Children from about eight years old like to build a machine that then does something. We need a boxed construction kit for a toy robot hand: four fingers and a thumb that the child puts together, holds in one fist and works with the fingers of that fist to pick up light things. It must run without batteries. The thumb must close separately from the fingers, and the hand must open by itself when the child lets go.

We sell science kits through toy shops. We pack loose parts into an existing carton and have no assembly staff, so the child does all the building, with household scissors as the only tool. This is a cheap product, and a low part cost matters more than long life. It should look like a robot straight from the box, because we don't paint. It is used indoors.

| Need | Target or limit |
|---|---|
| Volume | 50,000 kits a year |
| Object held by the whole hand | 100 g |
| Pull from each working finger, all at once | 40 N without damage |
| Pull to curl the empty hand | at most 15 N at any one finger |
| Curl of each digit, from straight | at least 150° in total |
| User's hand | up to 80 mm across the knuckles, fingers up to 14 mm thick |
| Reach from palm to working finger | at most 65 mm |
| Size when built, digits straight | at most 265 mm long and 145 mm wide |
| Mass when built | at most 80 g |
| Carton | 170 × 60 × 215 mm |
| Life | 5,000 full curls |
| Safety | EN 71-1 |

# The design

**What the child's fist has to do**

The child's fingers are the only source of power. Each gives up to 40 N, and an 80 mm hand has room for only a few pulls. The hardest joint to hold is the knuckle. If one finger carried the whole 100 g (1 N) at its tip, 70 mm away, the knuckle would need 70 N mm on top of whatever opens the hand again.

**Choosing how to move five digits**

| Choice | Option | Result |
|---|---|---|
| Drive | Water-filled cylinders | 150° on a 10 mm lever needs a 26 mm stroke, so over 52 mm extended. Five at the digits and three at the hand make eight cylinders, with seals and hoses to fill. Too dear, and they leak. |
| | **Pulled lines** | Three lengths of nylon and some knots. |
| Joints | Pinned links | Four lengths a digit make 20 pieces and 15 pins, plus return springs. |
| | **One notched, flexing tube a digit** | Five pieces; the hinges are also the springs. |
| Pulls | One a digit | Five rings for 14 mm fingers, with 2.8 mm bands, take 98 mm, and a fist has only four fingers to pull them. |
| | One for all | The thumb can't move separately. |
| | **Three** | Three 24 mm rings take 72 mm side by side. They hang over 89 mm, and swing in toward the fingers. |

One ring works the thumb, one the index and middle fingers, and one the ring and little fingers. A shared line runs from one fingertip through the ring's eye to the other fingertip. It slides there, so one finger goes on closing when its partner has met an object.

**A tube that is hinge and spring**

Each tube is 98 mm long and 15 mm across, with a 1.3 mm wall. Three notches on the palm side leave flat webs in the back, 0.8 mm thick at the middle and 4 mm long. The first and third are 14 mm wide and close at 70°. The second is 10.4 mm wide, so it yields more easily, and closes at 82°.

- Strain: 0.4 mm × 1.43 rad / 4 mm = 14% at the middle web, and 12% at the others. PP would take a set. TPU of 55 to 60 Shore D should spring back from about 20%.
- Return torque of a wide web, at a modulus of 180 MPa: 180 × (14 × 0.8³/12) / 4 × 1.22 rad = 33 N mm.
- Length: when the thumb is blocked, its narrow web carries the full 40 N. At 5 mm long it may sway at π² × 180 × 0.444 / 5² = 32 N; at 4 mm it holds up to π² × 180 × 0.444 / 4² = 49 N.
- Corners: those of the wide webs would stand out from the tube as points, so they are rounded to R2.

The taut line runs 10 mm from the skin of the first two webs, on pads rounded to R1.2.

| At a knuckle | Value |
|---|---|
| Needed: object and web | 70 + 33 = 103 N mm |
| Line pull for that, before friction | 103 / 10 = 10.3 N a finger, 21 N at a shared ring |
| Available at a shared ring | 40 N, so 20 N a finger and 200 N mm |

**Ring travel against reach**

Closing all three notches takes about 48 mm of line. The opening in the grip frame is 68.5 mm high. The ring and its lug take 24.6 mm of that, which leaves 43.9 mm of travel. About 41 mm bends the ring finger by 67 + 80 + 45 = 192°. A taller frame would close the third joint completely, but would move the rings away from small hands. I keep the shorter reach; the third joint closes fully only when an object has stopped another.

**A palm that needs no slides in its mould**

The base is one ABS piece: a 115 × 86 × 14 mm grip frame and a 1.8 mm palm plate. The frame is two 1.6 mm walls joined by a web, with a deep channel open to the back. Each tube sits in two hoops of 15.2 mm bore. Every hoop stands over a slot in the plate, and every guide eye over a window, so steel from the back forms their undersides. Faces where the mould halves slide past each other slope by 3° or more.

A buttressed stop takes the pull at each tube's root, and two keys set its angle. The fingers fan out by 3° each, and their tubes are turned by 2 to 16° so that the four tips gather. The thumb splays by 17° and is turned by 8°, away from them.

The lines pull on the palm side of a thin plate and bend it at the wrist. There the 8 mm rims rise to 12.1 mm and meet the frame's web, and four cross ribs in the top bar's channel carry the load on into the inner wall. A raised circuit pattern on the back gives the robot look without paint.

**Pieces and how they are made**

At 50,000 kits, four moulds serve all 14 plastic pieces.

| Piece | Count | Material | Process and what it asks |
|---|---|---|---|
| Base | 1 | Grey ABS | Injection moulded between two mould halves; slots under all hoops and eyes |
| Finger tube (root, two links, tip) | 5 | Black TPU | Injection moulded straight, in one piece |
| End cap | 5 | Grey ABS | Injection moulded along its axis |
| Pull ring | 3 | Grey ABS | Injection moulded flat, parted at mid-thickness |
| Line, 0.6 mm | 3 | Nylon | Bought |

A long core pin would catch on the pinched webs and the line sleeves. So the tube alternates between bands that are open to the back and stretches that are open to the palm, and two mould halves form the bore between them.

The thumb's line carries the full 40 N: 40 / 0.283 mm² = 141 MPa. Nylon monofilament breaks at about 500 MPa or more, and a knot can halve that.

**Building and mending**

1. Lay the base down with its hoops upward.
2. Push each tube in until it meets its stop; two 0.6 mm barbs catch behind the lower hoop.
3. Press in the caps.
4. Thread each shared line down one finger and under its guide eye, through the top bar and its ring, and back the same way up the next finger. Draw the ring up to the bar and knot the line.
5. Thread the thumb's line and tie it to its own ring.
6. Work every digit, then trim the ends.

A broken line is replaced in the same way. The knots are the only adjustment.

**Check against the brief**

| Target | Verdict |
|---|---|
| No batteries; thumb separate; scissors only; no paint | Met; building by eight-year-olds is still to be tried |
| 50,000 kits a year | Met on paper: 250,000 tubes from one mould, at an assumed 40 s each, take about 2,800 hours |
| Opens by itself | To be tested; the webs must overcome line friction |
| 100 g held | To be tested; the torque suffices before friction |
| 40 N on each pull | Not shown yet: a blocked thumb's narrow web holds up to 49 N, but only about 40 N if moulded 0.05 mm too thin, and must be thicker if it sways. Fingers carry 20 N each. The rings' strength is to be worked out, and the palm's bow under all three pulls is to be tested. |
| Empty curl, 15 N | To be tested; estimated at 12.5 N with friction at a shared ring |
| 150° of curl | Met: about 178° in the index finger, which curls least |
| 80 mm hand, 14 mm finger | Met: opening 95 mm wide, rings 18.4 × 15.4 mm inside |
| 65 mm reach | Met, 58 mm at rest |
| 265 × 145 mm | Met, 237 × 129 mm with the thumb straight |
| 80 g | Met, estimated at 65 g |
| Carton | Met; the base is about 115 × 158 × 20 mm, and the 98 mm tubes pack loose, in 170 × 60 × 215 mm |
| 5,000 curls | To be tested |
| EN 71-1 | To be tested; the corners of the wide webs are rounded off, and the first mouldings must be tested for sharp points. Caps and rings are small parts, so the carton needs the under-threes warning. |
| Low cost | Not costed; prices for pieces and moulds are needed before release |


**Weak spots still open**

- Nothing but the webs' stiffness stops a finger from bending backward, so a straight finger pressed on its tip gives way. The buyer has yet to say whether it may.
- With all three rings at 40 N the palm is estimated to bow by 6 mm.
- A push on the knuckle edge, square to the palm, may start to yield the wrist at about 15 N. Both wrist figures need testing on the first mouldings; if the wrist yields under the rings' pull, its rims must be thicker.
- Curled neighbouring fingers pass each other by only about 0.5 mm; if they catch, the turn of their tubes must change.

design.py (build123d, millimetres) builds the pieces and their assembly, and ends with product, the parts list, where each made piece names the folder of its shop programs. Its other words: bodies: what moves as one, the first standing still; joins: how the copies of a body hold; joints: a tree, each at 0 in the pose drawn; holds_by: the pair that keeps a setting, or hand, or load; flexible: thin and springy; stops: copies that meet at the end of a range; couples: gears, screws, belts and cables; cables: drawn only; order: each copy with the way it comes from, and how far; show: about six seconds of the product at work; stands: false if it is held, hung or bolted down; mounted: what a wall, door or bench holds; slack: loose by nature, but captive; flexes: a piece that bends as the hinge; yearly: how many are made in a year; spec: the ratings, loads, sizes and flows of such a product; drives: what moves each axis; tools: tool points with their payload.

FILE: design.py
"""Toy robot hand: five notched finger tubes on a moulded palm, curled by nylon lines from three pull rings."""

import functools
import math

from build123d import *


# x runs across the hand, z along the fingers, y from the back of the palm plate toward the palm side.

# Moulding
DRAFT = 1
SHUT_OFF = 3  # slope of faces at which one mould half slides past the other
PLAY = 0.2  # between pieces that slide together; in a round seat, on the diameter
LEAD_IN = 0.5
EDGE_R = 0.4
ROOT_R = 0.5  # inside corners
FOOT_R = 0.8  # where a rib or wall stands on the plate

# Grip frame: an outer and an inner wall, joined by a web
WALL = 1.6
FRAME_W, FRAME_H, FRAME_D = 115, 86, 14
FRAME_BEVEL = (7.5, 5.5)
OPENING_W, OPENING_H = 95, 68.5
OPENING_AT = (-1.5, 45.25)
OPENING_BEVEL = (4.5, 4)
CORNER_R = 3
WEB_Y = 10.5
BAR_Z = OPENING_AT[1] + OPENING_H / 2  # underside of the top bar
LINE_SLOT_W, LINE_SLOT_MOUTH = 3.9, 4.5  # at the back; the sides lean in at the shut-off's slope
LINE_SLOT_R = 1.2  # the walls are crowned where the line slides over them
LINE_SLOT_D = 8.5  # in the outer wall
LINE_SLOT_RUN = 2.2  # how far a slot's mouth runs out beyond its wall
LINE_SLOTS = {"thumb": (-33, -34.5), "centre": (-6.5, -6.5), "outer": (30.5, 30.5)}  # x in the outer and the inner wall

# Palm
PLATE = 1.8
PALM_X = 11.7  # the middle of the four fingers
RIM_T, RIM_H = 1.6, 8
WRIST_H = WEB_Y + WALL  # toward the wrist the rims rise to the frame's web, which backs them
RISE_Z = (112, 130)
WRIST_R = 3  # inside, where a rim meets the frame
PALM_RIBS = [(-24.5, RIM_H, 130.2), (PALM_X, PLATE + 1, 128), (37.5, PLATE + 1, 98)]  # x, and y and z of the upper end; clear of the lines
TIES = [-45.5, -41, 40, 44.5]  # x of the cross ribs deep in the top bar's channel, two behind each rim
TIE_Y, TIE_R = 2.5, 1.2  # how far they are sunk at the inner wall, and their blends
KNUCKLE_Z, KNUCKLE_HALF = 157.5, 42.6
SHOULDER_Z, SHOULDER_HALF = 152, 46
HEEL_Z, HEEL_HALF = 106.5, 41
WRIST_X = 44.3
PALM_R = 1.5
VEE_PITCH, VEE_W, VEE_FOOT, VEE_DEPTH = 21.8, 6.4, 1.6, 4

# Finger sockets; lengths along a socket count from the root end of its tube
TUBE_Y = 9.7
ROOT_Z, FAN_R, FAN_STEP = 132.5, 392, 3  # the fingers fan out from a point below the wrist
ROLL = {"thumb": -8, "index finger": 7, "middle finger": -2, "ring finger": -11, "little finger": -16}  # each tube is turned a little, so that the four fingers' tips gather; the thumb turns away from them
THUMB_ROOT, THUMB_SPLAY = (-35.2, 94.7), 17
RIM_GAP = 13  # the rim is open under each tube
TAB_HALF, TAB_L = 10, 27.5
FINGER_SLOTS = [(3.5, 10), (17.5, 22.5)]  # a hoop stands over each slot
THUMB_SLOTS = [(3.5, 8.5), (16, 25.5)]
HOOP_T = 1.4
CHEEK_H = TUBE_Y + 1.5  # side walls between the hoops
RIB_T = 1.4
SADDLE_Z = 13.5
STOP_HALF, STOP_H = 8, TUBE_Y - 0.5
KEY_L, KEY_X = 3.2, 6.4  # ribs under the open edges of the tube's root, which keep it from turning
KEY_LAND, KEY_CATCH = 0.8, 15  # beyond its land a key ramps down and inward, and rights a tube that is turned this far
BUTTRESS_L, BUTTRESS_X, BUTTRESS_SLOPE = 5, 6.4, 20  # behind the stop, which takes the whole pull of the line

# Guide eyes
EYE_Z, EYE_PITCH = 108, 18.7
EYE_W, EYE_L, EYE_SLOPE = 3.5, 5.2, 12
EYE_H, EYE_T = 4.6, 1.4
EYE_CROWN_R = 3  # under the roof, where the line slides

# Raised circuit relief on the back, as (x, z)
TRACE_W, TRACE_H = 1.2, 0.8
PAD_D, PAD_SQUARE, PAD_HOLE = 3.3, 3.2, 1.4
PAD_Z, TRACE_FOOT = 125.6, 89
COLUMNS = [-23.6, -19.1, -14.4, -7.1, -3, 1.2, 6, 13.6, 18, 22.6, 27.2, 34.2, 38.4, 42.5, 47.4]
SQUARE_COLUMNS = [0, 1, 2, 7, 8, 9, 14]
BUS_Z = 112
ROUND_PADS = [(COLUMNS[0], 118), (COLUMNS[1], 114.2), (-13.7, 111.7), (COLUMNS[7], 110.7), (COLUMNS[8], 113.7), (COLUMNS[9], 117.5),
              (COLUMNS[13], BUS_Z), (COLUMNS[13], 103.2), (40.4, 97.4), (40.2, 92.3), (-35.9, 94.8), (-31.2, 96.7)]
LOW_SQUARE_PAD = (COLUMNS[11], 101)
COLUMN_RUNS = [  # each trace starts at the pad on top of its column
    [(COLUMNS[0], 106.7), (-10.8, 94.9), (-10.8, TRACE_FOOT)],
    [ROUND_PADS[1]],
    [(COLUMNS[2], 112.3), (COLUMNS[3], 105.6)],
    *[[(x, TRACE_FOOT)] for x in COLUMNS[3:7]],
    [(COLUMNS[7], TRACE_FOOT), (COLUMNS[9], 96.3)],
    [(COLUMNS[8], 92.6)],
    [(COLUMNS[9], 96.3)],
    [(COLUMNS[10], 95.5), (19.2, TRACE_FOOT)],
    [LOW_SQUARE_PAD],
    [(COLUMNS[12], BUS_Z)],
    [ROUND_PADS[7]],
    [(COLUMNS[14], 103.5), (31, TRACE_FOOT)],
]
LOOSE_RUNS = [
    [ROUND_PADS[6], (COLUMNS[11], BUS_Z), (29.6, 107.4), (29.6, 94.3), (23.7, TRACE_FOOT)],
    [(40.2, 87.5), ROUND_PADS[9], (37.2, 89.5), (37.2, 87.5)],
    [ROUND_PADS[10], (-34.2, 91.2), (-34.2, 89.3)],
    [ROUND_PADS[11], (-24.3, 90.7), (-24.3, TRACE_FOOT)],
    [(-28, 93.9), (-28, TRACE_FOOT)],
    [(-27.5, 99.8), (-17.1, 89.9)],
    [(-24.1, 102.1), (-14.6, 93.2), (-14.6, TRACE_FOOT)],
]

# Finger tube; z from its root end, y toward the palm side
TUBE_R, BORE_R = 7.5, 6.2
ROOT_L, LINK_L = 34.5, 26
TIP_L = 11.5
HINGES = [ROOT_L + k * LINK_L for k in range(3)]
TUBE_L = HINGES[-1] + TIP_L
SHOULDER = 3.5  # the side walls end this far from the axis wherever the tube is open
BARB_H, BARB_W, BARB_LAND = 0.6, 3, 0.3  # one barb on each side of the root
BARB_Z = FINGER_SLOTS[0][0] + 0.3  # the foot of its 45 degree catch, just behind the lower hoop
# Toward each hinge the round back is pinched into a flat web, which is hinge and return spring in one.
# The corners of a wide web stand out from the tube, and are rounded off; the middle web is narrower, and bends furthest.
HINGE_Y = -5.5  # the skin of the web, which keeps its length
WEB_W = [14, 10.4, 14]
WEB_T, WEB_CAMBER = 0.8, 0.2
WEB_ROUND_R, WEB_ROUND_AT = 2, (5.1, -3.8)  # the round on a wide web's corners, and x and y of its middle
CREASE = 54  # degrees from the middle of the back at which the pinch's two creases run out
PINCH = [  # distance from the hinge; the shares by which the back has sunk and its creases have spread
    (0, 1, 1), (1.5, 0.78, 0.66), (3, 0.5, 0.4), (4.5, 0.26, 0.2), (6.5, 0.06, 0.04), (8.5, 0, 0),
]
NOTCHES = [(70, SHOULDER + 1), (82, TUBE_R + 1), (70, SHOULDER + 1)]  # the angle between its flanks, and how far they run out; the middle one trims the bands
FULL_CURL = [angle for angle, _ in NOTCHES]  # a hinge bends until the flanks meet
NOTCH_Y, NOTCH_L, NOTCH_R = -4.6, 4, 1.2  # the round bottom of a notch; a longer web would sway under a blocked thumb's pull
WINDOW_L = 8  # each window in the back lies behind a band on the palm side
WINDOW_GAP = (LINK_L - WINDOW_L) / 2
ROOT_BANDS = [(0, 9), (17.5, 24.5)]
LINK_BANDS = [(h + WINDOW_GAP, h + WINDOW_GAP + WINDOW_L) for h in HINGES[:2]]
TIP_BAND = (HINGES[-1] + 6.8, TUBE_L)
EAR_L = 1.8  # the side walls run on beyond the tip's band, as tenons for the cap
SLEEVE_Z = 13.7  # from the middle hinge
SLEEVES = [5, 21, HINGES[1] - SLEEVE_Z, HINGES[1] + SLEEVE_Z]  # a small loop under a square window in each band but the tip's
SLEEVE_W, SLEEVE_L, SLEEVE_T = 2.4, 2, 0.8
SLEEVE_Y, SLEEVE_CROWN = 4.4, 0.3  # the middle of its passage, and the rise of its rounded floor
GUIDE_Y, GUIDE_W, GUIDE_L, GUIDE_R = 4.8, 3.4, 4.6, 1.2  # the band is thickened and rounded there, for the taut line to run on

# End cap; z from the end of the tube
CAP_COLLAR, CAP_DOME = 0.5, 6.2
SPIGOT_L, SPIGOT_T = 4.7, 1.2
SPIGOT_DRAFT = 0.6  # its ribs stay parallel
CAP_RIBS, CAP_RIB_R, CAP_GRIP = 5, 0.6, 0.4  # ribs on the spigot, this much tight on the diameter
KNOT_D, KNOT_Z, CAP_FLOOR, CAP_HOLE, CAP_HOLE_R = 5, 4.2, 1.3, 1, 0.9

# Pull ring; its origin is the middle of the eye
RING_W, RING_BAND = 24, 2.8
RING_H, RING_T = 21, 4.4
RING_SHOULDER_R, RING_TOP = 5.5, -0.5
LUG_R, LUG_HOLE, LUG_BLEND = 3.6, 2.4, 1.5
RING_EDGE_R = 0.7
RING_RIM, RING_RECESS = 0.9, 0.4  # each face is sunk inside a rim
LUG_NEST = 0.5  # at rest the lug nests this far in the mouth of its line slot

# Lines and pose
LINE_D = 0.6
KNOT_R = 3 * LINE_D
LINE_SLOT_Y = 5
RING_PULL = 40  # newtons of one finger's full force, an estimate
GRIP_TORQUE, GRIP_CURL = 30, 65  # newton millimetres and degrees at a knuckle, an estimate
RINGS = {  # digits, x and y of the eye, lean and turn of the ring
    "thumb": (["thumb"], -29, 12, 2, 60),
    "centre": (["index finger", "middle finger"], -11.5, 8, 14, 0),
    "outer": (["ring finger", "little finger"], 12.5, 7.5, 16, 25),
}
CURL = {  # degrees at each hinge; the line pulls least at the third
    "thumb": (66, 78, 42),
    "index finger": (59, 76, 30),
    "middle finger": (63, 75, 30),
    "ring finger": (67, 80, 45),
    "little finger": (68, 80, 45),
}
DIGITS = list(CURL)
EYES = {digit: PALM_X + (k - 1.5) * EYE_PITCH for k, digit in enumerate(DIGITS[1:])}
SOCKETS = {
    "thumb": Pos(THUMB_ROOT[0], 0, THUMB_ROOT[1]) * Rot(0, -THUMB_SPLAY, 0),
    **{digit: Pos(PALM_X, 0, ROOT_Z - FAN_R) * Rot(0, (k - 1.5) * FAN_STEP, 0) * Pos(0, 0, FAN_R) for k, digit in enumerate(DIGITS[1:])},
}
SLOTS = {digit: THUMB_SLOTS if digit == "thumb" else FINGER_SLOTS for digit in DIGITS}
SEAT_R = TUBE_R + PLAY / 2
SPIGOT_R = BORE_R - PLAY / 2
SLEEVE_FLOOR = SLEEVE_Y - SLEEVE_W / 2 + SLEEVE_CROWN


def tan(angle):
    return math.tan(math.radians(angle))


def point(place, x, y, z):
    return (place * Pos(x, y, z)).position


def drafted(sketch, y0, y1, angle=DRAFT):
    """An (x, z) outline raised from y0 to y1, narrowing toward y1."""
    foot = Plane.XZ.offset(-y0)
    with BuildPart() as block:
        extrude(foot * sketch, amount=y1 - y0, dir=(0, 1, 0))
        sides = block.faces() - block.faces().filter_by(Axis.Y)
        draft(sides, Plane((0, y0, 0), z_dir=(0, y1 - y0, 0)), angle)
    return block.part


def rectangle(x, z, w, h):
    with BuildSketch() as outline:
        with Locations((x, z)):
            Rectangle(w, h)
    return outline.sketch


def wedges(spans, y_at, y0, y1, angle, half=12):
    """Prisms across x that cover the given z spans at y_at, and narrow toward +y by angle."""
    with BuildPart() as prisms:
        with BuildSketch(Plane.YZ):
            for z0, z1 in spans:
                a, b = (y0 - y_at) * tan(angle), (y1 - y_at) * tan(angle)
                Polygon((y0, z0 + a), (y1, z0 + b), (y1, z1 - b), (y0, z1 - a), align=None)
        extrude(amount=half, both=True)
    return prisms.part


def arch(r, y, foot, z0, z1):
    """A bar along z: a half round of radius r about y, on legs that spread by the draft until they reach foot."""
    way = math.copysign(1, y - foot)
    spread = r + abs(y - foot) * tan(DRAFT)
    with BuildPart() as bar:
        with BuildSketch(Plane.XY.offset(z0)):
            with BuildLine():
                ThreePointArc((-r, y), (0, y + way * r), (r, y))
                Polyline((r, y), (spread, foot), (-spread, foot), (-r, y))
            make_face()
        extrude(amount=z1 - z0, dir=(0, 0, 1))
    return bar.part


# ---------------------------------------------------------------- Base

def footed(wall):
    """A rib or wall with a blend all round where it stands on the plate."""
    with BuildPart() as rib:
        add(wall)
        Box(4 * FRAME_W, 2 * PLATE, 4 * KNUCKLE_Z)
        plate = rib.faces().filter_by(Axis.Y).sort_by(Axis.Y)[1]
        fillet(plate.inner_wires()[0].edges(), FOOT_R)
        Box(5 * FRAME_W, 2 * PLATE, 5 * KNUCKLE_Z, mode=Mode.SUBTRACT)
    return rib.part


def bevelled(at, w, h, bevel, grow):
    """A rectangle with bevelled, blended corners, grown all round."""
    x, z, (bx, bz) = w / 2, h / 2, bevel
    with BuildSketch() as outline:
        with Locations(at):
            Polygon((x - bx, -z), (x, bz - z), (x, z - bz), (x - bx, z), (bx - x, z), (-x, z - bz), (-x, bz - z), (bx - x, -z), align=None)
        fillet(outline.vertices(), CORNER_R)
        if grow:
            offset(amount=grow)
    return outline.sketch


def frame_outline(inset=0):
    return bevelled((0, FRAME_H / 2), FRAME_W, FRAME_H, FRAME_BEVEL, -inset)


def opening_outline(grow=0):
    return bevelled(OPENING_AT, OPENING_W, OPENING_H, OPENING_BEVEL, grow)


def channel(y0, y1):
    """The room between the frame's two walls, open at y0."""
    with BuildPart() as room:
        add(drafted(frame_outline(WALL), y0, y1))
        add(drafted(opening_outline(WALL), y0, y1, -DRAFT), mode=Mode.SUBTRACT)
        fillet(room.edges().filter_by_position(Axis.Y, y1 - 0.01, y1 + 0.01), ROOT_R)
    return room.part


def palm_outline(foot, inset=0):
    """Palm and thumb tab, from the height foot up to the knuckles."""
    tab = point(SOCKETS["thumb"], -TAB_HALF, 0, TAB_L)
    side = (SHOULDER_HALF - HEEL_HALF) / (SHOULDER_Z - HEEL_Z)
    reach = (PALM_X - HEEL_HALF - side * (tab.Z - HEEL_Z) - tab.X) / (1 + side * tan(THUMB_SPLAY))
    wrist = WRIST_X - (FRAME_H - foot) * (PALM_X + HEEL_HALF - WRIST_X) / (HEEL_Z - FRAME_H)
    with BuildSketch() as outline:
        Polygon((wrist, foot), (PALM_X + HEEL_HALF, HEEL_Z), (PALM_X + SHOULDER_HALF, SHOULDER_Z), (PALM_X + KNUCKLE_HALF, KNUCKLE_Z),
                (PALM_X - KNUCKLE_HALF, KNUCKLE_Z), (PALM_X - SHOULDER_HALF, SHOULDER_Z), (tab.X + reach, tab.Z + reach * tan(THUMB_SPLAY)),
                (tab.X, tab.Z), (tab.X + (tab.Z - foot) * tan(THUMB_SPLAY), foot), align=None)
        if inset:
            offset(amount=-inset, kind=Kind.INTERSECTION)
        fillet(outline.vertices().filter_by(lambda v: v.Y > FRAME_H), PALM_R / 2 if inset else PALM_R)
        if inset:
            fillet(outline.vertices().group_by(Axis.Y)[0], WRIST_R)
    return outline.sketch


def vee_outline(x, grow=0):
    """The notch between two knuckles."""
    top = VEE_W - VEE_FOOT / 2
    with BuildSketch() as outline:
        with Locations((x, KNUCKLE_Z)):
            Polygon((-VEE_FOOT / 2, -VEE_DEPTH), (VEE_FOOT / 2, -VEE_DEPTH), (top, VEE_DEPTH), (-top, VEE_DEPTH), align=None)
        fillet(outline.vertices().group_by(Axis.Y)[0], VEE_FOOT / 2)
        if grow:
            offset(amount=grow)
    return outline.sketch


def key(tube, side):
    """A rib under one open edge of the tube's root. Its ramp follows the way that this edge takes when the tube is turned."""
    turned = Rot(0, 0, -side * KEY_CATCH)
    x, nose_x = (point(place, side * KEY_X, -SHOULDER, 0).X for place in (tube, tube * turned))
    top, nose_y = -SHOULDER - PLAY / 2, point(turned, side * KEY_X, -SHOULDER - PLAY, 0).Y
    spine = [(x, -RIB_T / 2), (x, KEY_LAND), (nose_x, KEY_L)]
    with BuildSketch() as plan:
        Polygon(*[(u + RIB_T / 2, z) for u, z in spine], *[(u - RIB_T / 2, z) for u, z in reversed(spine)], align=None)
    with BuildPart() as rib:
        add(drafted(plan.sketch, PLATE / 2, TUBE_Y, DRAFT / 2))
        with BuildSketch(Plane(tube * Plane.YZ.location)):
            Polygon((top, -KEY_L), (TUBE_R, -KEY_L), (TUBE_R, KEY_L), (nose_y, KEY_L), (top, KEY_LAND), align=None)
        extrude(amount=2 * TUBE_R, both=True, mode=Mode.SUBTRACT)
    return rib.part


def socket(slots, roll):
    """Two hoops with cheeks between them, a saddle, and a buttressed stop with two keys for the tube's root."""
    (start, _), (_, end) = slots
    floor = PLATE / 2
    tube = Pos(0, TUBE_Y, 0) * Rot(0, 0, -roll)
    with BuildPart() as seat:
        add(wedges(slots, 0, floor, 3 * TUBE_Y, SHUT_OFF))
        add(wedges([(start, end)], 0, floor, CHEEK_H, SHUT_OFF))
        add(footed(arch(SEAT_R + HOOP_T, TUBE_Y, floor, 0, TAB_L)), mode=Mode.INTERSECT)
        between = wedges([(slots[0][1], slots[1][0])], 0, 0, 3 * TUBE_Y, -SHUT_OFF)
        add(between & drafted(rectangle(0, SADDLE_Z, 2 * SEAT_R, TAB_L), 0, 3 * TUBE_Y, -DRAFT / 2), mode=Mode.SUBTRACT)
        add(footed(drafted(rectangle(0, SADDLE_Z, 2 * SEAT_R + HOOP_T, RIB_T), floor, RIM_H)))
        add(footed(drafted(rectangle(0, -RIB_T / 2, 2 * STOP_HALF, RIB_T), floor, STOP_H, DRAFT / 2)))
        with Locations((0, TUBE_Y, 0)):
            Cylinder(BORE_R - RIB_T / 2, 3 * RIB_T, mode=Mode.SUBTRACT)
        slope = wedges([(-BUTTRESS_L, BUTTRESS_L)], PLATE, 0, TUBE_Y, BUTTRESS_SLOPE)
        for x in (-BUTTRESS_X, BUTTRESS_X):
            add(footed(drafted(rectangle(x, -BUTTRESS_L, RIB_T, 2 * BUTTRESS_L - 1.5 * RIB_T), floor, STOP_H) & slope))
        for side in (-1, 1):
            add(key(tube, side))
    return seat.part


def eye_span(x, grow, y0):
    """The outline of a guide eye, with sloping ends: not grown, that of its passage and of the window behind it."""
    with BuildPart() as span:
        add(drafted(rectangle(x, EYE_Z, EYE_W + 2 * grow, 2 * EYE_L), y0, EYE_H + EYE_T / 2 + grow / 2, DRAFT / 2))
        if grow:
            fillet(span.edges().filter_by(Axis.Z).group_by(Axis.Y)[-1], grow)
        add(Pos(x, 0, 0) * wedges([(EYE_Z - EYE_L / 2, EYE_Z + EYE_L / 2)], 0, y0 - 1, TUBE_Y, EYE_SLOPE), mode=Mode.INTERSECT)
    return span.part


def guide_eye(x):
    """A bridge on two posts, whose round ends turn the line sideways."""
    with BuildSketch() as posts:
        with Locations((x, EYE_Z)), GridLocations(EYE_W + EYE_T - PLAY, 0, 2, 1):
            SlotOverall(EYE_L, EYE_T, rotation=90)
    with BuildPart() as bridge:
        add(eye_span(x, EYE_T - PLAY, PLATE / 2))
        for post in posts.faces():
            add(drafted(post, PLATE / 2, EYE_H, DRAFT / 2))
    return bridge.part


def eye_passage(x):
    """The way under a guide eye's crowned roof, and the window behind it."""
    with BuildPart() as passage:
        add(eye_span(x, 0, -1))
        with Locations((x, EYE_H + EYE_CROWN_R, EYE_Z)):
            Cylinder(EYE_CROWN_R, 2 * EYE_W, rotation=(0, 90, 0), mode=Mode.SUBTRACT)
    return passage.part


def line_slot(x, z_face, way, depth):
    """A slot from the back through one wall of the top bar, with crowned sides and floor; its mouth runs out beyond the wall's face at z_face."""
    wider = 2 * PLATE * tan(SHUT_OFF)
    mouth, behind, middle = z_face + way * LINE_SLOT_RUN, z_face - way * 1.5 * WALL, z_face - way * (WALL / 2 + depth / 2 * tan(DRAFT))
    floor = depth + LINE_SLOT_R / 2
    with BuildSketch() as sides:
        with Locations((x, middle)), GridLocations(LINE_SLOT_W + wider + 2 * LINE_SLOT_R, 0, 2, 1):
            Circle(LINE_SLOT_R)
    with BuildPart() as slot:
        with BuildSketch(Plane.YZ.offset(x)):
            Polygon((-1, behind), (floor, behind), (floor, z_face), (0, mouth), (-1, mouth), align=None)
            with Locations((depth + LINE_SLOT_R, z_face - way * (WALL / 2 + depth * tan(DRAFT)))):
                Circle(LINE_SLOT_R, mode=Mode.SUBTRACT)
        extrude(amount=LINE_SLOT_MOUTH, both=True)
        add(drafted(rectangle(x, z_face, LINE_SLOT_MOUTH + wider, 4 * LINE_SLOT_W), -PLATE, FRAME_D, SHUT_OFF), mode=Mode.INTERSECT)
        for side in sides.faces():
            add(drafted(side, -PLATE, FRAME_D, -SHUT_OFF), mode=Mode.SUBTRACT)
    return slot.part


@functools.cache
def back_openings():
    """All that is cored from the back: hoop slots, guide eye windows and line slots."""
    hoops = [SOCKETS[digit] * (arch(SEAT_R, TUBE_Y, -1, 0, TAB_L) & wedges(SLOTS[digit], 0, -2, 3 * TUBE_Y, SHUT_OFF)) for digit in DIGITS]
    eyes = [eye_passage(x) for x in EYES.values()]
    outer = [line_slot(x, FRAME_H, 1, LINE_SLOT_D) for x, _ in LINE_SLOTS.values()]
    inner = [line_slot(x, BAR_Z, -1, WEB_Y) for _, x in LINE_SLOTS.values()]
    return hoops + eyes + outer + inner


def relief():
    """Traces and pads of the circuit pattern."""
    tops = [(x, PAD_Z) for x in COLUMNS]
    squares = [tops[k] for k in SQUARE_COLUMNS] + [LOW_SQUARE_PAD]
    rounds = [top for top in tops if top not in squares] + ROUND_PADS
    runs = [[top, *run] for top, run in zip(tops, COLUMN_RUNS)] + LOOSE_RUNS
    with BuildSketch() as pattern:
        for run in runs:
            for a, b in zip(run, run[1:]):
                SlotCenterPoint((Vector(a) + Vector(b)) / 2, b, TRACE_W)
        with Locations(*rounds):
            Circle(PAD_D / 2)
        with Locations(*squares):
            Rectangle(PAD_SQUARE, PAD_SQUARE)
        with Locations(*rounds, *squares):
            Circle(PAD_HOLE / 2, mode=Mode.SUBTRACT)
    return pattern.sketch


def palm_rib(x, end_y, end_z):
    """A rib on the palm side, as high as the rims where it leaves the frame."""
    foot = FRAME_H - WALL / 3
    with BuildPart() as rib:
        add(footed(drafted(rectangle(x, (foot + end_z) / 2, RIB_T, end_z - foot), PLATE / 2, WRIST_H, DRAFT / 2)))
        with BuildSketch(Plane.YZ.offset(x)):
            Polygon((WRIST_H, FRAME_H + WRIST_R), (FRAME_D, FRAME_H + WRIST_R), (FRAME_D, end_z), (end_y, end_z), align=None)
        extrude(amount=RIB_T, both=True, mode=Mode.SUBTRACT)
    return rib.part


@functools.cache
def ties():
    """Cross ribs in the channel behind the rims, blended into both walls. They lead the pull of the palm plate into the inner wall."""
    low, web = BAR_Z - 3 * WALL, WEB_Y + WALL / 2
    with BuildSketch() as pockets:
        add(frame_outline(WALL - PLAY))
        add(opening_outline(WALL - PLAY), mode=Mode.SUBTRACT)
        with Locations(*[(x, FRAME_H) for x in TIES]):
            Rectangle(RIB_T, FRAME_H, mode=Mode.SUBTRACT)
    with BuildSketch() as plan:
        with Locations(*[(x, (low + FRAME_H) / 2) for x in TIES]):
            Rectangle(RIB_T + 4 * TIE_R, FRAME_H - low)
        add(frame_outline(WALL / 2), mode=Mode.INTERSECT)
        add(opening_outline(WALL / 2), mode=Mode.SUBTRACT)
        for pocket in pockets.faces():
            add(offset(offset(pocket, -TIE_R, mode=Mode.PRIVATE), TIE_R, mode=Mode.PRIVATE), mode=Mode.SUBTRACT)
    with BuildPart() as ribs:
        for pair in plan.faces():
            add(drafted(pair, 0, web, -DRAFT / 2))
        with BuildSketch(Plane.YZ):
            Polygon((TIE_Y, low), (web, low), (web, FRAME_H), (LEAD_IN, FRAME_H), (LEAD_IN, FRAME_H - WALL), (TIE_Y, BAR_Z + WALL), align=None)
        extrude(amount=FRAME_W, both=True, mode=Mode.INTERSECT)
    return ribs.part


@functools.cache
def make_base():
    """Grip frame and palm in one moulding."""
    vees = [PALM_X + k * VEE_PITCH for k in (-1, 0, 1)]
    with BuildPart() as palm:
        add(drafted(palm_outline(FRAME_H - WALL / 2), 0, WRIST_H))
        with BuildSketch(Plane.YZ):
            Polygon((WRIST_H, RISE_Z[0]), (FRAME_D, RISE_Z[0]), (FRAME_D, KNUCKLE_Z + 1), (RIM_H, KNUCKLE_Z + 1), (RIM_H, RISE_Z[1]), align=None)
        extrude(amount=FRAME_W, both=True, mode=Mode.SUBTRACT)
        with BuildPart(mode=Mode.SUBTRACT) as pocket:
            add(drafted(palm_outline(FRAME_H - RIM_T - PLAY, RIM_T), PLATE, WRIST_H + 1, -DRAFT))
            fillet(pocket.edges().group_by(Axis.Y)[0], ROOT_R)
            for x in vees:
                add(drafted(vee_outline(x, RIM_T), PLATE - 1, WRIST_H + 2), mode=Mode.SUBTRACT)
        for digit in DIGITS:
            add(SOCKETS[digit] * drafted(rectangle(0, TAB_L, RIM_GAP, 2 * RIM_H), PLATE, WRIST_H + 1, -DRAFT), mode=Mode.SUBTRACT)
            add(SOCKETS[digit] * socket(SLOTS[digit], ROLL[digit]))
            with Locations(SOCKETS[digit] * Pos(0, TUBE_Y, KEY_L + RIB_T)):
                Cylinder(SEAT_R, ROOT_L, align=(Align.CENTER, Align.CENTER, Align.MIN), mode=Mode.SUBTRACT)
        for x in vees:
            add(drafted(vee_outline(x), -1, 2 * TUBE_Y, -DRAFT), mode=Mode.SUBTRACT)
        for x in EYES.values():
            add(guide_eye(x))
        for rib in PALM_RIBS:
            add(palm_rib(*rib))
    with BuildPart() as base:
        add(drafted(frame_outline(), 0, FRAME_D))
        add(drafted(opening_outline(), 0, FRAME_D, -DRAFT), mode=Mode.SUBTRACT)
        add(channel(0, WEB_Y), mode=Mode.SUBTRACT)
        add(channel(FRAME_D, WEB_Y + WALL), mode=Mode.SUBTRACT)
        fillet(base.edges().group_by(Axis.Y)[-1], EDGE_R)
        add([palm.part, ties()])
        fillet(base.edges().group_by(Axis.Y)[0], EDGE_R)
        extrude(Plane.XZ * relief(), amount=TRACE_H, dir=(0, -1, 0))
        add(back_openings(), mode=Mode.SUBTRACT)
    return base.part


# ---------------------------------------------------------------- Finger tube

def notches(half):
    """The three notches, open toward the palm side: round at the bottom, then mitred so that the flanks close face to face."""
    with BuildPart() as cuts:
        with BuildSketch(Plane.YZ) as vees:
            for h, (angle, top) in zip(HINGES, NOTCHES):
                mitre = tan(angle / 2)
                knee = (NOTCH_L / 2 + HINGE_Y * mitre - NOTCH_Y * tan(SHUT_OFF)) / (mitre - tan(SHUT_OFF))
                side = [(NOTCH_Y, NOTCH_L / 2), *((y, (y - HINGE_Y) * mitre) for y in (knee, top))]
                Polygon(*[(y, h - z) for y, z in side], *[(y, h + z) for y, z in reversed(side)], align=None)
            fillet(vees.vertices().group_by(Axis.X)[0], NOTCH_R)
        extrude(amount=half, both=True)
    return cuts.part


def web_corners():
    """All that lies past the rounded corners of the wide webs. It clears the rest of the tube."""
    x, y = WEB_ROUND_AT
    with BuildPart() as pair:
        with BuildSketch():
            with Locations((-x - WEB_ROUND_R, y - WEB_ROUND_R), (x + WEB_ROUND_R, y - WEB_ROUND_R)):
                Rectangle(2 * WEB_ROUND_R, 2 * WEB_ROUND_R)
            with Locations((-x, y), (x, y)):
                Circle(WEB_ROUND_R, mode=Mode.SUBTRACT)
        extrude(amount=TUBE_L, dir=(0, 0, 1))
    return pair.part


def pinched_section(web_w, sunk, spread, hollow):
    """The tube's outline near a hinge: a back that flattens between two creases. Hollow: its bore, opened toward the palm side."""
    angle = math.radians(CREASE)
    back = -TUBE_R + sunk * (HINGE_Y + TUBE_R)
    x = TUBE_R * math.sin(angle) * (1 - spread) + web_w / 2 * spread
    y = -TUBE_R * math.cos(angle) * (1 - sunk) + (HINGE_Y + WEB_CAMBER) * sunk
    r = BORE_R if hollow else TUBE_R
    if hollow:
        wall = (TUBE_R - BORE_R) * (1 - sunk) + WEB_T * sunk
        x, y, back = x * BORE_R / TUBE_R, y * (back + wall) / back, back + wall
    mouth = r + (TUBE_R + 1) * tan(DRAFT)
    with BuildSketch() as outline:
        with BuildLine():
            ThreePointArc((-x, y), (0, back), (x, y))
            for side in (-1, 1):
                TangentArc((side * r, 0), (side * x, y), tangent=(0, -1))
            if hollow:
                Polyline((r, 0), (mouth, TUBE_R + 1), (-mouth, TUBE_R + 1), (-r, 0))
            else:
                ThreePointArc((r, 0), (0, r), (-r, 0))
        make_face()
    return outline.face()


@functools.cache
def pinched_bar(hollow):
    """The tube's outside, or its bore opened toward the palm side: round, with a pinch lofted from each side of each hinge."""
    reach = PINCH[-1][0]
    ends = [0, *(h + way * reach for h in HINGES for way in (-1, 1)), TUBE_L]
    with BuildPart() as bar:
        for z0, z1 in zip(ends[::2], ends[1::2]):
            extrude(Pos(0, 0, z0) * pinched_section(0, 0, 0, hollow), amount=z1 - z0, dir=(0, 0, 1))
        for h, web_w in zip(HINGES, WEB_W):
            for way in (-1, 1):
                loft([Pos(0, 0, h + way * z) * pinched_section(web_w, sunk, spread, hollow) for z, sunk, spread in PINCH])
    return bar.part


def bands():
    """The stretches in which the tube is shut on the palm side and open to the back."""
    spans = [(-3, ROOT_BANDS[0][1]), ROOT_BANDS[1], *LINK_BANDS, (TIP_BAND[0], TUBE_L + 3)]
    return wedges(spans, -BORE_R, -TUBE_R - 2, TUBE_R + 2, SHUT_OFF)


def beyond_shoulder(way):
    """All that lies past the side walls' edges, on the palm side (1) or the back (-1)."""
    with BuildPart() as slab:
        with Locations((0, way * (SHOULDER + TUBE_R + 1) / 2, TUBE_L / 2)):
            Box(2 * TUBE_R + 4, TUBE_R + 1 - SHOULDER, TUBE_L + 2)
    return slab.part


@functools.cache
def tube_rooms():
    """The bore in two sets of stretches: behind each band it is open to the back, between the bands to the palm side."""
    with BuildPart() as back:
        add([arch(BORE_R, 0, -TUBE_R - 1, -1, TUBE_L + 1), beyond_shoulder(-1)])
        add(bands(), mode=Mode.INTERSECT)
    with BuildPart() as front:
        add([pinched_bar(True), beyond_shoulder(1)])
        add(bands(), mode=Mode.SUBTRACT)
    return back.part, front.part


def tube_ends():
    """A prism that gives both ends their slope, and the tip its two ears."""
    r, slope, lean = TUBE_R + 2, tan(SHUT_OFF), tan(DRAFT)
    with BuildPart() as prism:
        with BuildSketch(Plane.YZ):
            Polygon((0, 0), (r, r * slope), (r, TUBE_L - EAR_L - (r - SHOULDER) * slope), (SHOULDER, TUBE_L - EAR_L), (SHOULDER, TUBE_L - SHOULDER * slope),
                    (0, TUBE_L), (-r, TUBE_L - r * lean), (-r, r * lean), align=None)
        extrude(amount=r, both=True)
    return prism.part


def sleeve(z, grow):
    """A line sleeve under a band; not grown, its passage, with a crowned floor, and the square window over it."""
    with BuildPart() as strap:
        add(arch(SLEEVE_W / 2 + grow, SLEEVE_Y, TUBE_R + 1, z - SLEEVE_L, z + SLEEVE_L))
        add(wedges([(z - SLEEVE_L / 2, z + SLEEVE_L / 2)], BORE_R, 0, TUBE_R + 2, -SHUT_OFF), mode=Mode.INTERSECT)
        if not grow:
            with Locations((0, SLEEVE_FLOOR - SLEEVE_W / 2, z)):
                Cylinder(SLEEVE_W / 2, 2 * SLEEVE_W, rotation=(0, 90, 0), mode=Mode.SUBTRACT)
    return strap.part


def line_guide(z):
    """A low pad inside a band, rounded where the line leaves it."""
    foot = (TUBE_R + BORE_R) / 2
    with BuildPart() as pad:
        add(drafted(rectangle(0, z, GUIDE_W, GUIDE_L), foot, GUIDE_Y))
        fillet(pad.edges().filter_by(Axis.X).group_by(Axis.Y)[0], GUIDE_R)
    return pad.part


def barbs():
    """The root is open to the back, so its sides spring in while these two ramps pass the hoops."""
    crest = BARB_Z - BARB_H
    with BuildPart() as pair:
        with BuildSketch(Plane.XZ):
            Polygon((TUBE_R - LEAD_IN, 2 * LEAD_IN), (TUBE_R, 2 * LEAD_IN), (TUBE_R + BARB_H, crest - BARB_LAND), (TUBE_R + BARB_H, crest),
                    (TUBE_R, BARB_Z), (TUBE_R - LEAD_IN, BARB_Z), align=None)
        revolve(axis=Axis.Z)
        Box(3 * TUBE_R, BARB_W, 3 * BARB_Z, align=(Align.CENTER, Align.MIN, Align.CENTER), mode=Mode.INTERSECT)
    return pair.part


@functools.cache
def finger_tube():
    """The whole finger tube as it leaves the mould: straight, and in one piece."""
    with BuildPart() as tube:
        add(pinched_bar(False))
        chamfer(tube.edges().group_by(Axis.Z)[0], LEAD_IN)
        add(tube_ends(), mode=Mode.INTERSECT)
        for cut in (*tube_rooms(), notches(TUBE_R + 1), web_corners()):
            add(cut, mode=Mode.SUBTRACT)
        add(barbs())
        inside = Cylinder(TUBE_R - LEAD_IN, 2 * TUBE_L, mode=Mode.PRIVATE)
        for z in SLEEVES:
            add([line_guide(z), sleeve(z, SLEEVE_T) & inside])
            add(sleeve(z, 0), mode=Mode.SUBTRACT)
    return tube.part


# The tube is one moulding, five to a hand from one mould. Its lengths move against each other, so each is listed by itself,
# from the middle of one web to the middle of the next. A bent web is drawn as a fold in the skin of the back
def tube_length(z0, z1):
    with BuildPart() as length:
        add(finger_tube())
        with Locations((0, 0, (z0 + z1) / 2)):
            Box(3 * TUBE_R, 3 * TUBE_R, z1 - z0, mode=Mode.INTERSECT)
    return length.part


def make_tube_root():
    return tube_length(-1, HINGES[0])


def make_tube_link():
    """From a wide web to the narrow one. The second link is the same shape end for end."""
    return tube_length(HINGES[0], HINGES[1])


def make_tube_tip():
    return tube_length(HINGES[2], TUBE_L + 1)


# ---------------------------------------------------------------- End cap and pull ring

def spigot(length):
    """A ribbed plug with a 30 degree lead-in."""
    nose_r = SPIGOT_R - LEAD_IN / 2
    with BuildPart() as plug:
        Cone(SPIGOT_R - length * tan(SPIGOT_DRAFT), SPIGOT_R, length, align=(Align.CENTER, Align.CENTER, Align.MAX))
        with PolarLocations(BORE_R + CAP_GRIP / 2 - CAP_RIB_R, CAP_RIBS, start_angle=90):
            Cylinder(CAP_RIB_R, length, align=(Align.CENTER, Align.CENTER, Align.MAX))
        Cone(nose_r, nose_r + length * tan(30), length, align=(Align.CENTER, Align.CENTER, Align.MAX), mode=Mode.INTERSECT)
    return plug.part


def skirt(length, way, y):
    """The cap's side, carried down over the spigot beyond y on the palm side (1) or the back (-1), with lead-ins for the ears."""
    with BuildPart() as side:
        Cone(TUBE_R - length * tan(DRAFT), TUBE_R, length, align=(Align.CENTER, Align.CENTER, Align.MAX))
        with BuildSketch(Plane.YZ):
            Polygon(*[(way * u, z) for u, z in [(y, 0), (y, LEAD_IN - length), (y + LEAD_IN, -length), (TUBE_R + 1, -length), (TUBE_R + 1, 0)]][::way], align=None)
        extrude(amount=TUBE_R + 1, both=True, mode=Mode.INTERSECT)
    return side.part


def make_end_cap():
    """A hollow dome with a recess for the knot. The spigot runs through the tip's band, and two skirts take the tube's
    ears between them; the longer one fills the tip's open back."""
    hollow_r = SPIGOT_R - SPIGOT_T
    skirt_l = TUBE_L - TIP_BAND[0] - 2 * PLAY
    with BuildPart() as cap:
        with BuildSketch(Plane.XZ):
            with Locations((0, CAP_COLLAR)):
                Ellipse(TUBE_R, CAP_DOME)
            Rectangle(TUBE_R, 2 * TUBE_R, align=(Align.MIN, Align.MIN), mode=Mode.INTERSECT)
            Rectangle(TUBE_R, CAP_COLLAR, align=(Align.MIN, Align.MIN))
        revolve(axis=Axis.Z)
        add(spigot(SPIGOT_L))
        add([skirt(skirt_l, -1, SHOULDER + PLAY / 2), skirt(EAR_L, 1, SHOULDER)])
        with BuildSketch(Plane.XZ) as hollows:
            roof = KNOT_Z - CAP_FLOOR
            Polygon((0, -SPIGOT_L), (hollow_r, -SPIGOT_L), (hollow_r - (SPIGOT_L + roof) * tan(DRAFT), roof), (0, roof), align=None)
            fillet(hollows.vertices().group_by(Axis.Y)[-1].sort_by(Axis.X)[-1], hollow_r / 2)
            with Locations((0, KNOT_Z)):
                Rectangle(KNOT_D / 2, TUBE_R, align=(Align.MIN, Align.MIN))
            fillet(hollows.vertices().sort_by_distance((KNOT_D / 2, KNOT_Z))[0], ROOT_R)
            Rectangle(CAP_HOLE / 2, TUBE_R, align=(Align.MIN, Align.MIN))
            fillet(hollows.vertices().sort_by_distance((CAP_HOLE / 2, roof))[0], CAP_HOLE_R)
        revolve(axis=Axis.Z, mode=Mode.SUBTRACT)
    return cap.part


def ring_outline(inset):
    """A D with its straight side up."""
    r, top, middle = RING_W / 2 - inset, RING_TOP - inset, RING_TOP - RING_H + RING_W / 2
    with BuildSketch() as outline:
        with BuildLine():
            Polyline((r, middle), (r, top), (-r, top), (-r, middle))
            ThreePointArc((-r, middle), (0, middle - r), (r, middle))
        make_face()
        fillet(outline.vertices().group_by(Axis.Y)[-1], RING_SHOULDER_R - inset)
    return outline.sketch


def ring_plan(inset):
    """The ring with its lug."""
    with BuildSketch() as plan:
        add(ring_outline(inset))
        Circle(LUG_R - inset)
        fillet(plan.vertices().filter_by(lambda v: abs(v.X) < LUG_R and abs(v.Y - RING_TOP + inset) < 0.01), LUG_BLEND + inset)
    return plan.sketch


def make_pull_ring():
    with BuildPart() as ring:
        with BuildSketch(Plane.XZ):
            add(ring_plan(0))
        extrude(amount=RING_T / 2, both=True)
        fillet([edge for face in ring.faces().filter_by(Axis.Y) for edge in face.edges()], EDGE_R)
        for side in (-1, 1):
            with BuildSketch(Plane.XZ.offset(side * RING_T / 2)):
                add(ring_plan(RING_RIM))
            extrude(amount=RING_RECESS, both=True, mode=Mode.SUBTRACT)
        with BuildSketch(Plane.XZ):
            add(ring_outline(RING_BAND))
            Circle(LUG_HOLE / 2)
        extrude(amount=RING_T, both=True, mode=Mode.SUBTRACT)
        fillet([edge for face in ring.faces().filter_by(Axis.Y).sort_by(Axis.Y)[1:3] for wire in face.inner_wires() for edge in wire.edges()], RING_EDGE_R)
    return ring.part


# ---------------------------------------------------------------- Pose and lines

LINKS = ["first link", "second link", "tip"]
JOINTS = ["knuckle", "second joint", "third joint"]


def frames(digit, curls):
    """Where the tube's own coordinates lie for its root and for each of its three moving lengths."""
    places = [SOCKETS[digit] * Pos(0, TUBE_Y, 0) * Rot(0, 0, -ROLL[digit])]
    for h, curl in zip(HINGES, curls):
        places.append(places[-1] * Pos(0, HINGE_Y, h) * Rot(-curl, 0, 0) * Pos(0, -HINGE_Y, -h))
    return places


def digit_line(digit, curls):
    """The line's way from its knot in the cap down to the root of one digit, as (body, point)."""
    root, first, second, tip = frames(digit, curls)
    cap = tip * Pos(0, 0, TUBE_L)
    knot = [point(cap * Rot(0, 0, 90 * k), KNOT_R, 0, KNOT_Z + LINE_D * (2 + k / 2)) for k in (4, 3, 2, 1, 0)]
    hole = [point(cap, 0, 0, z) for z in (KNOT_Z + LINE_D, KNOT_Z - CAP_FLOOR - LINE_D)]
    way = [(f"{digit} {LINKS[2]}", at) for at in knot + hole]
    for body, place, z in [(f"{digit} {LINKS[1]}", second, SLEEVES[3]), (f"{digit} {LINKS[0]}", first, SLEEVES[2]), ("frame", root, SLEEVES[1])]:
        way += [(body, point(place, 0, GUIDE_Y - LINE_D / 2, z + side * (GUIDE_L - GUIDE_R) / 2)) for side in (1, -1)]
    return way + [("frame", point(root, 0, SLEEVE_FLOOR + LINE_D / 2, SLEEVES[0] + side * SLEEVE_L / 2)) for side in (1, -1)]


def taken_up(digit):
    """How much line a digit gives when it bends from straight to its curl."""
    def length(way):
        return sum((b - a).length for (_, a), (_, b) in zip(way, way[1:]))
    return length(digit_line(digit, (0, 0, 0))) - length(digit_line(digit, CURL[digit]))


def ring_pose(name):
    """A ring's place, the way it is pulled, and how far it is from its rest against the top bar."""
    digits, x, y, lean, turn = RINGS[name]
    rest = Vector(LINE_SLOTS[name][1], LINE_SLOT_Y, BAR_Z - LUG_R + LUG_NEST)
    pulled = sum(map(taken_up, digits)) / len(digits)
    eye = Vector(x, y, rest.Z - math.sqrt(pulled**2 - (x - rest.X) ** 2 - (y - rest.Y) ** 2))
    return Pos(eye) * Rot(0, lean, 0) * Rot(0, 0, turn), (eye - rest).normalized(), pulled


def tendon(name):
    """One line: from a cap over the palm, through the top bar and the ring's eye, and on to the next cap or a knot."""
    ring = ring_pose(name)[0]
    outer_x, inner_x = LINE_SLOTS[name]
    legs = []
    for digit, side in zip(RINGS[name][0], (-1, 1)):
        leg = digit_line(digit, CURL[digit])
        y = LINE_SLOT_Y if digit in EYES else LINE_SLOT_D - LINE_D
        if digit in EYES:
            leg += [("frame", Vector(EYES[digit] - side * (EYE_W / 2 - LINE_D), EYE_H - LINE_D / 2, EYE_Z + z)) for z in (EYE_L / 4, -EYE_L / 4)]
        leg += [("frame", Vector(outer_x + side * (LINE_SLOT_W / 2 - y * tan(SHUT_OFF) - LINE_D), y, FRAME_H)), ("frame", Vector(inner_x + side * LINE_D, y, BAR_Z))]
        legs.append(leg + [(f"{name} ring", point(ring, 0, side * (RING_T / 2 + LINE_D), LUG_R - 1))])
    eye = [(f"{name} ring", point(ring, 0, y, LUG_HOLE / 2 - drop)) for y, drop in [(-RING_T / 2, LINE_D / 2), (0, 2 * LINE_D), (RING_T / 2, LINE_D / 2)]]
    knot = [(f"{name} ring", point(ring, 0, y, z)) for y, z in [(RING_T / 2 + LINE_D, LUG_R - 1), (RING_T / 3, LUG_R + 1), (-RING_T / 2, LUG_R + 2)]]
    way = legs[0] + eye + (legs[1][::-1] if len(legs) > 1 else knot)
    return {"d": LINE_D, "finish": "clear", "through": [[body, list(at)] for body, at in way]}


POSE = {digit: frames(digit, CURL[digit]) for digit in DIGITS}
RING_POSE = {name: ring_pose(name) for name in RINGS}
LINK_PLACES = [Location(), Pos(0, 0, 2 * HINGES[1]) * Rot(0, 180, 0)]  # the second link lies end for end to the first

if __name__ == "__main__":
    tube_root, tube_link, tube_tip, end_cap, pull_ring = make_tube_root(), make_tube_link(), make_tube_tip(), make_end_cap(), make_pull_ring()
    assembly = Compound(children=[
        Location() * make_base(),  # Base-1
        *[POSE[digit][0] * tube_root for digit in DIGITS],  # Tube root
        *[POSE[digit][k + 1] * place * tube_link for digit in DIGITS for k, place in enumerate(LINK_PLACES)],  # Tube link
        *[POSE[digit][3] * tube_tip for digit in DIGITS],  # Tube tip
        *[POSE[digit][3] * Pos(0, 0, TUBE_L) * end_cap for digit in DIGITS],  # End cap
        *[RING_POSE[name][0] * pull_ring for name in RINGS],  # Pull ring
    ])

LENGTHS = {digit: [f"Tube root-{n}", f"Tube link-{2 * n - 1}", f"Tube link-{2 * n}", f"Tube tip-{n}"] for n, digit in enumerate(DIGITS, 1)}
CAPS = {digit: f"End cap-{n}" for n, digit in enumerate(DIGITS, 1)}
PULLS = {name: f"Pull ring-{n}" for n, name in enumerate(RINGS, 1)}
OPEN = {f"{name} pull": -RING_POSE[name][2] for name in RINGS}
SHUT = {f"{name} pull": RING_POSE[name][2] * min(full / curl - 1 for digit in RINGS[name][0] for full, curl in zip(FULL_CURL, CURL[digit])) for name in RINGS}


def along(place):
    return list(place.z_axis.direction)


product = {
    "name": "Toy robot hand kit",
    "yearly": 50000,
    "pieces": {
        "Base": {"folder": "base", "material": "ABS", "finish": "#76818a plastic"},
        # The finger tube is a polyurethane elastomer of 55 to 60 Shore D (modulus about 180 MPa), which springs back from
        # 20 per cent of strain; a full curl takes about 30 N mm at each web and strains it by 12 to 14, at most by 16,
        # which would leave a set in PP or PE. The three tube pieces are lengths of it
        "Tube root": {"folder": "tube_root", "material": "TPU", "finish": "#1d1f24 plastic", "flexible": True},
        "Tube link": {"folder": "tube_link", "material": "TPU", "finish": "#1d1f24 plastic", "flexible": True},
        "Tube tip": {"folder": "tube_tip", "material": "TPU", "finish": "#1d1f24 plastic", "flexible": True},
        "End cap": {"folder": "end_cap", "material": "ABS", "finish": "#5c6369 plastic"},
        "Pull ring": {"folder": "pull_ring", "material": "ABS", "finish": "#5c6369 plastic"},
    },
    "bodies": {
        "frame": ["Base-1", *(LENGTHS[digit][0] for digit in DIGITS)],
        **{f"{digit} {link}": [LENGTHS[digit][k + 1]] + [CAPS[digit]] * (link == LINKS[-1]) for digit in DIGITS for k, link in enumerate(LINKS)},
        **{f"{name} ring": [PULLS[name]] for name in RINGS},
    },
    # A cap is simply pushed in: the tip's band is open to the back, and springs apart over the ribs like a pair of jaws.
    # The knotted line also draws each cap into its tube and each tube against its stop
    "joins": [*([LENGTHS[digit][0], "Base-1", "snap"] for digit in DIGITS), *([CAPS[digit], LENGTHS[digit][3], "clamp"] for digit in DIGITS)],
    "joints": [
        # A ring has no guide: it hangs and swings on its line, and the user's finger draws it along any way
        *({"name": f"{name} pull", "type": "slide", "on": "frame", "moves": f"{name} ring", "at": list(place.position), "axis": list(way),
           "range": [OPEN[f"{name} pull"], SHUT[f"{name} pull"]], "slack": True, "holds_by": "hand"} for name, (place, way, _) in RING_POSE.items()),
        # A web bends along its whole length, not about one line. It rests straight, and resists a backward push as a spring
        *({"name": f"{digit} {joint}", "type": "hinge", "on": f"{digit} {LINKS[k - 1]}" if k else "frame", "moves": f"{digit} {LINKS[k]}",
           "at": list(point(POSE[digit][k], 0, HINGE_Y, HINGES[k])), "axis": list(-POSE[digit][k].x_axis.direction),
           "range": [-CURL[digit][k], FULL_CURL[k] - CURL[digit][k]], "flexes": LENGTHS[digit][k + 1]} for digit in DIGITS for k, joint in enumerate(JOINTS)),
    ],
    # In free air all hinges on one line bend nearly in step with the pull. Once a notch has closed or a link has met an object,
    # the others bend on, and the line slides through the ring's eye so that the other finger closes too
    "couples": [{"follows": f"{digit} {joint}", "drive": f"{name} pull", "ratio": curl / RING_POSE[name][2], "cable": True}
                for name in RINGS for digit in RINGS[name][0] for joint, curl in zip(JOINTS, CURL[digit])],
    "stops": [
        *({"joint": f"{name} pull", "at": OPEN[f"{name} pull"], "between": [PULLS[name], "Base-1"]} for name in RINGS),
        *({"joint": f"{digit} {joint}", "at": FULL_CURL[k] - CURL[digit][k], "between": LENGTHS[digit][k:k + 2]}
          for digit in DIGITS for k, joint in enumerate(JOINTS)),
    ],
    "drives": [],  # worked by hand: it has no motor
    # There is no supply, board or sensor. The cables are three tendons of nylon monofilament, knotted in the caps.
    "cables": [tendon(name) for name in RINGS],
    # The payload lies in all the fingers together, not on one tip
    "tools": [{"on": CAPS["middle finger"], "at": list(point(POSE["middle finger"][3], 0, 0, TUBE_L + KNOT_Z)), "payload_kg": 0.1}],
    "order": [
        {"put": ["Base-1"]},
        # Each tube is one moulding, and is pushed into its hoops while straight
        *({"put": LENGTHS[digit], "from": along(POSE[digit][0]), "travel": ROOT_L} for digit in reversed(DIGITS)),
        *({"put": [CAPS[digit]], "from": along(POSE[digit][3]), "travel": 2 * SPIGOT_L} for digit in reversed(DIGITS)),
        # Each ring is threaded on its line and drawn up to the top bar before the last knot is tied
        *({"put": [PULLS[name]], "from": [0, 1, 0], "travel": 2 * FRAME_D} for name in ("outer", "centre", "thumb")),
    ],
    "show": [
        {"move": OPEN, "seconds": 1.2},
        *({"move": {pull: SHUT[pull]}, "seconds": 0.9} for pull in reversed(SHUT)),
        {"move": OPEN, "seconds": 1.1},
        {"move": dict.fromkeys(OPEN, 0), "seconds": 1.2},
    ],
    "stands": False,
    "mounted": ["Base-1"],  # it is fixed to nothing: the user's hand holds the grip frame
    "spec": {
        "grams": 65,
        "work": [{"drive": f"{name} pull", "by": "finger", "out": f"{RINGS[name][0][-1]} {JOINTS[0]}", "travel": GRIP_CURL, "newtons": GRIP_TORQUE}
                 for name in RINGS],
        "loads": [{"on": PULLS[name], "newtons": RING_PULL, "way": list(RING_POSE[name][1])} for name in RINGS],
    },
}
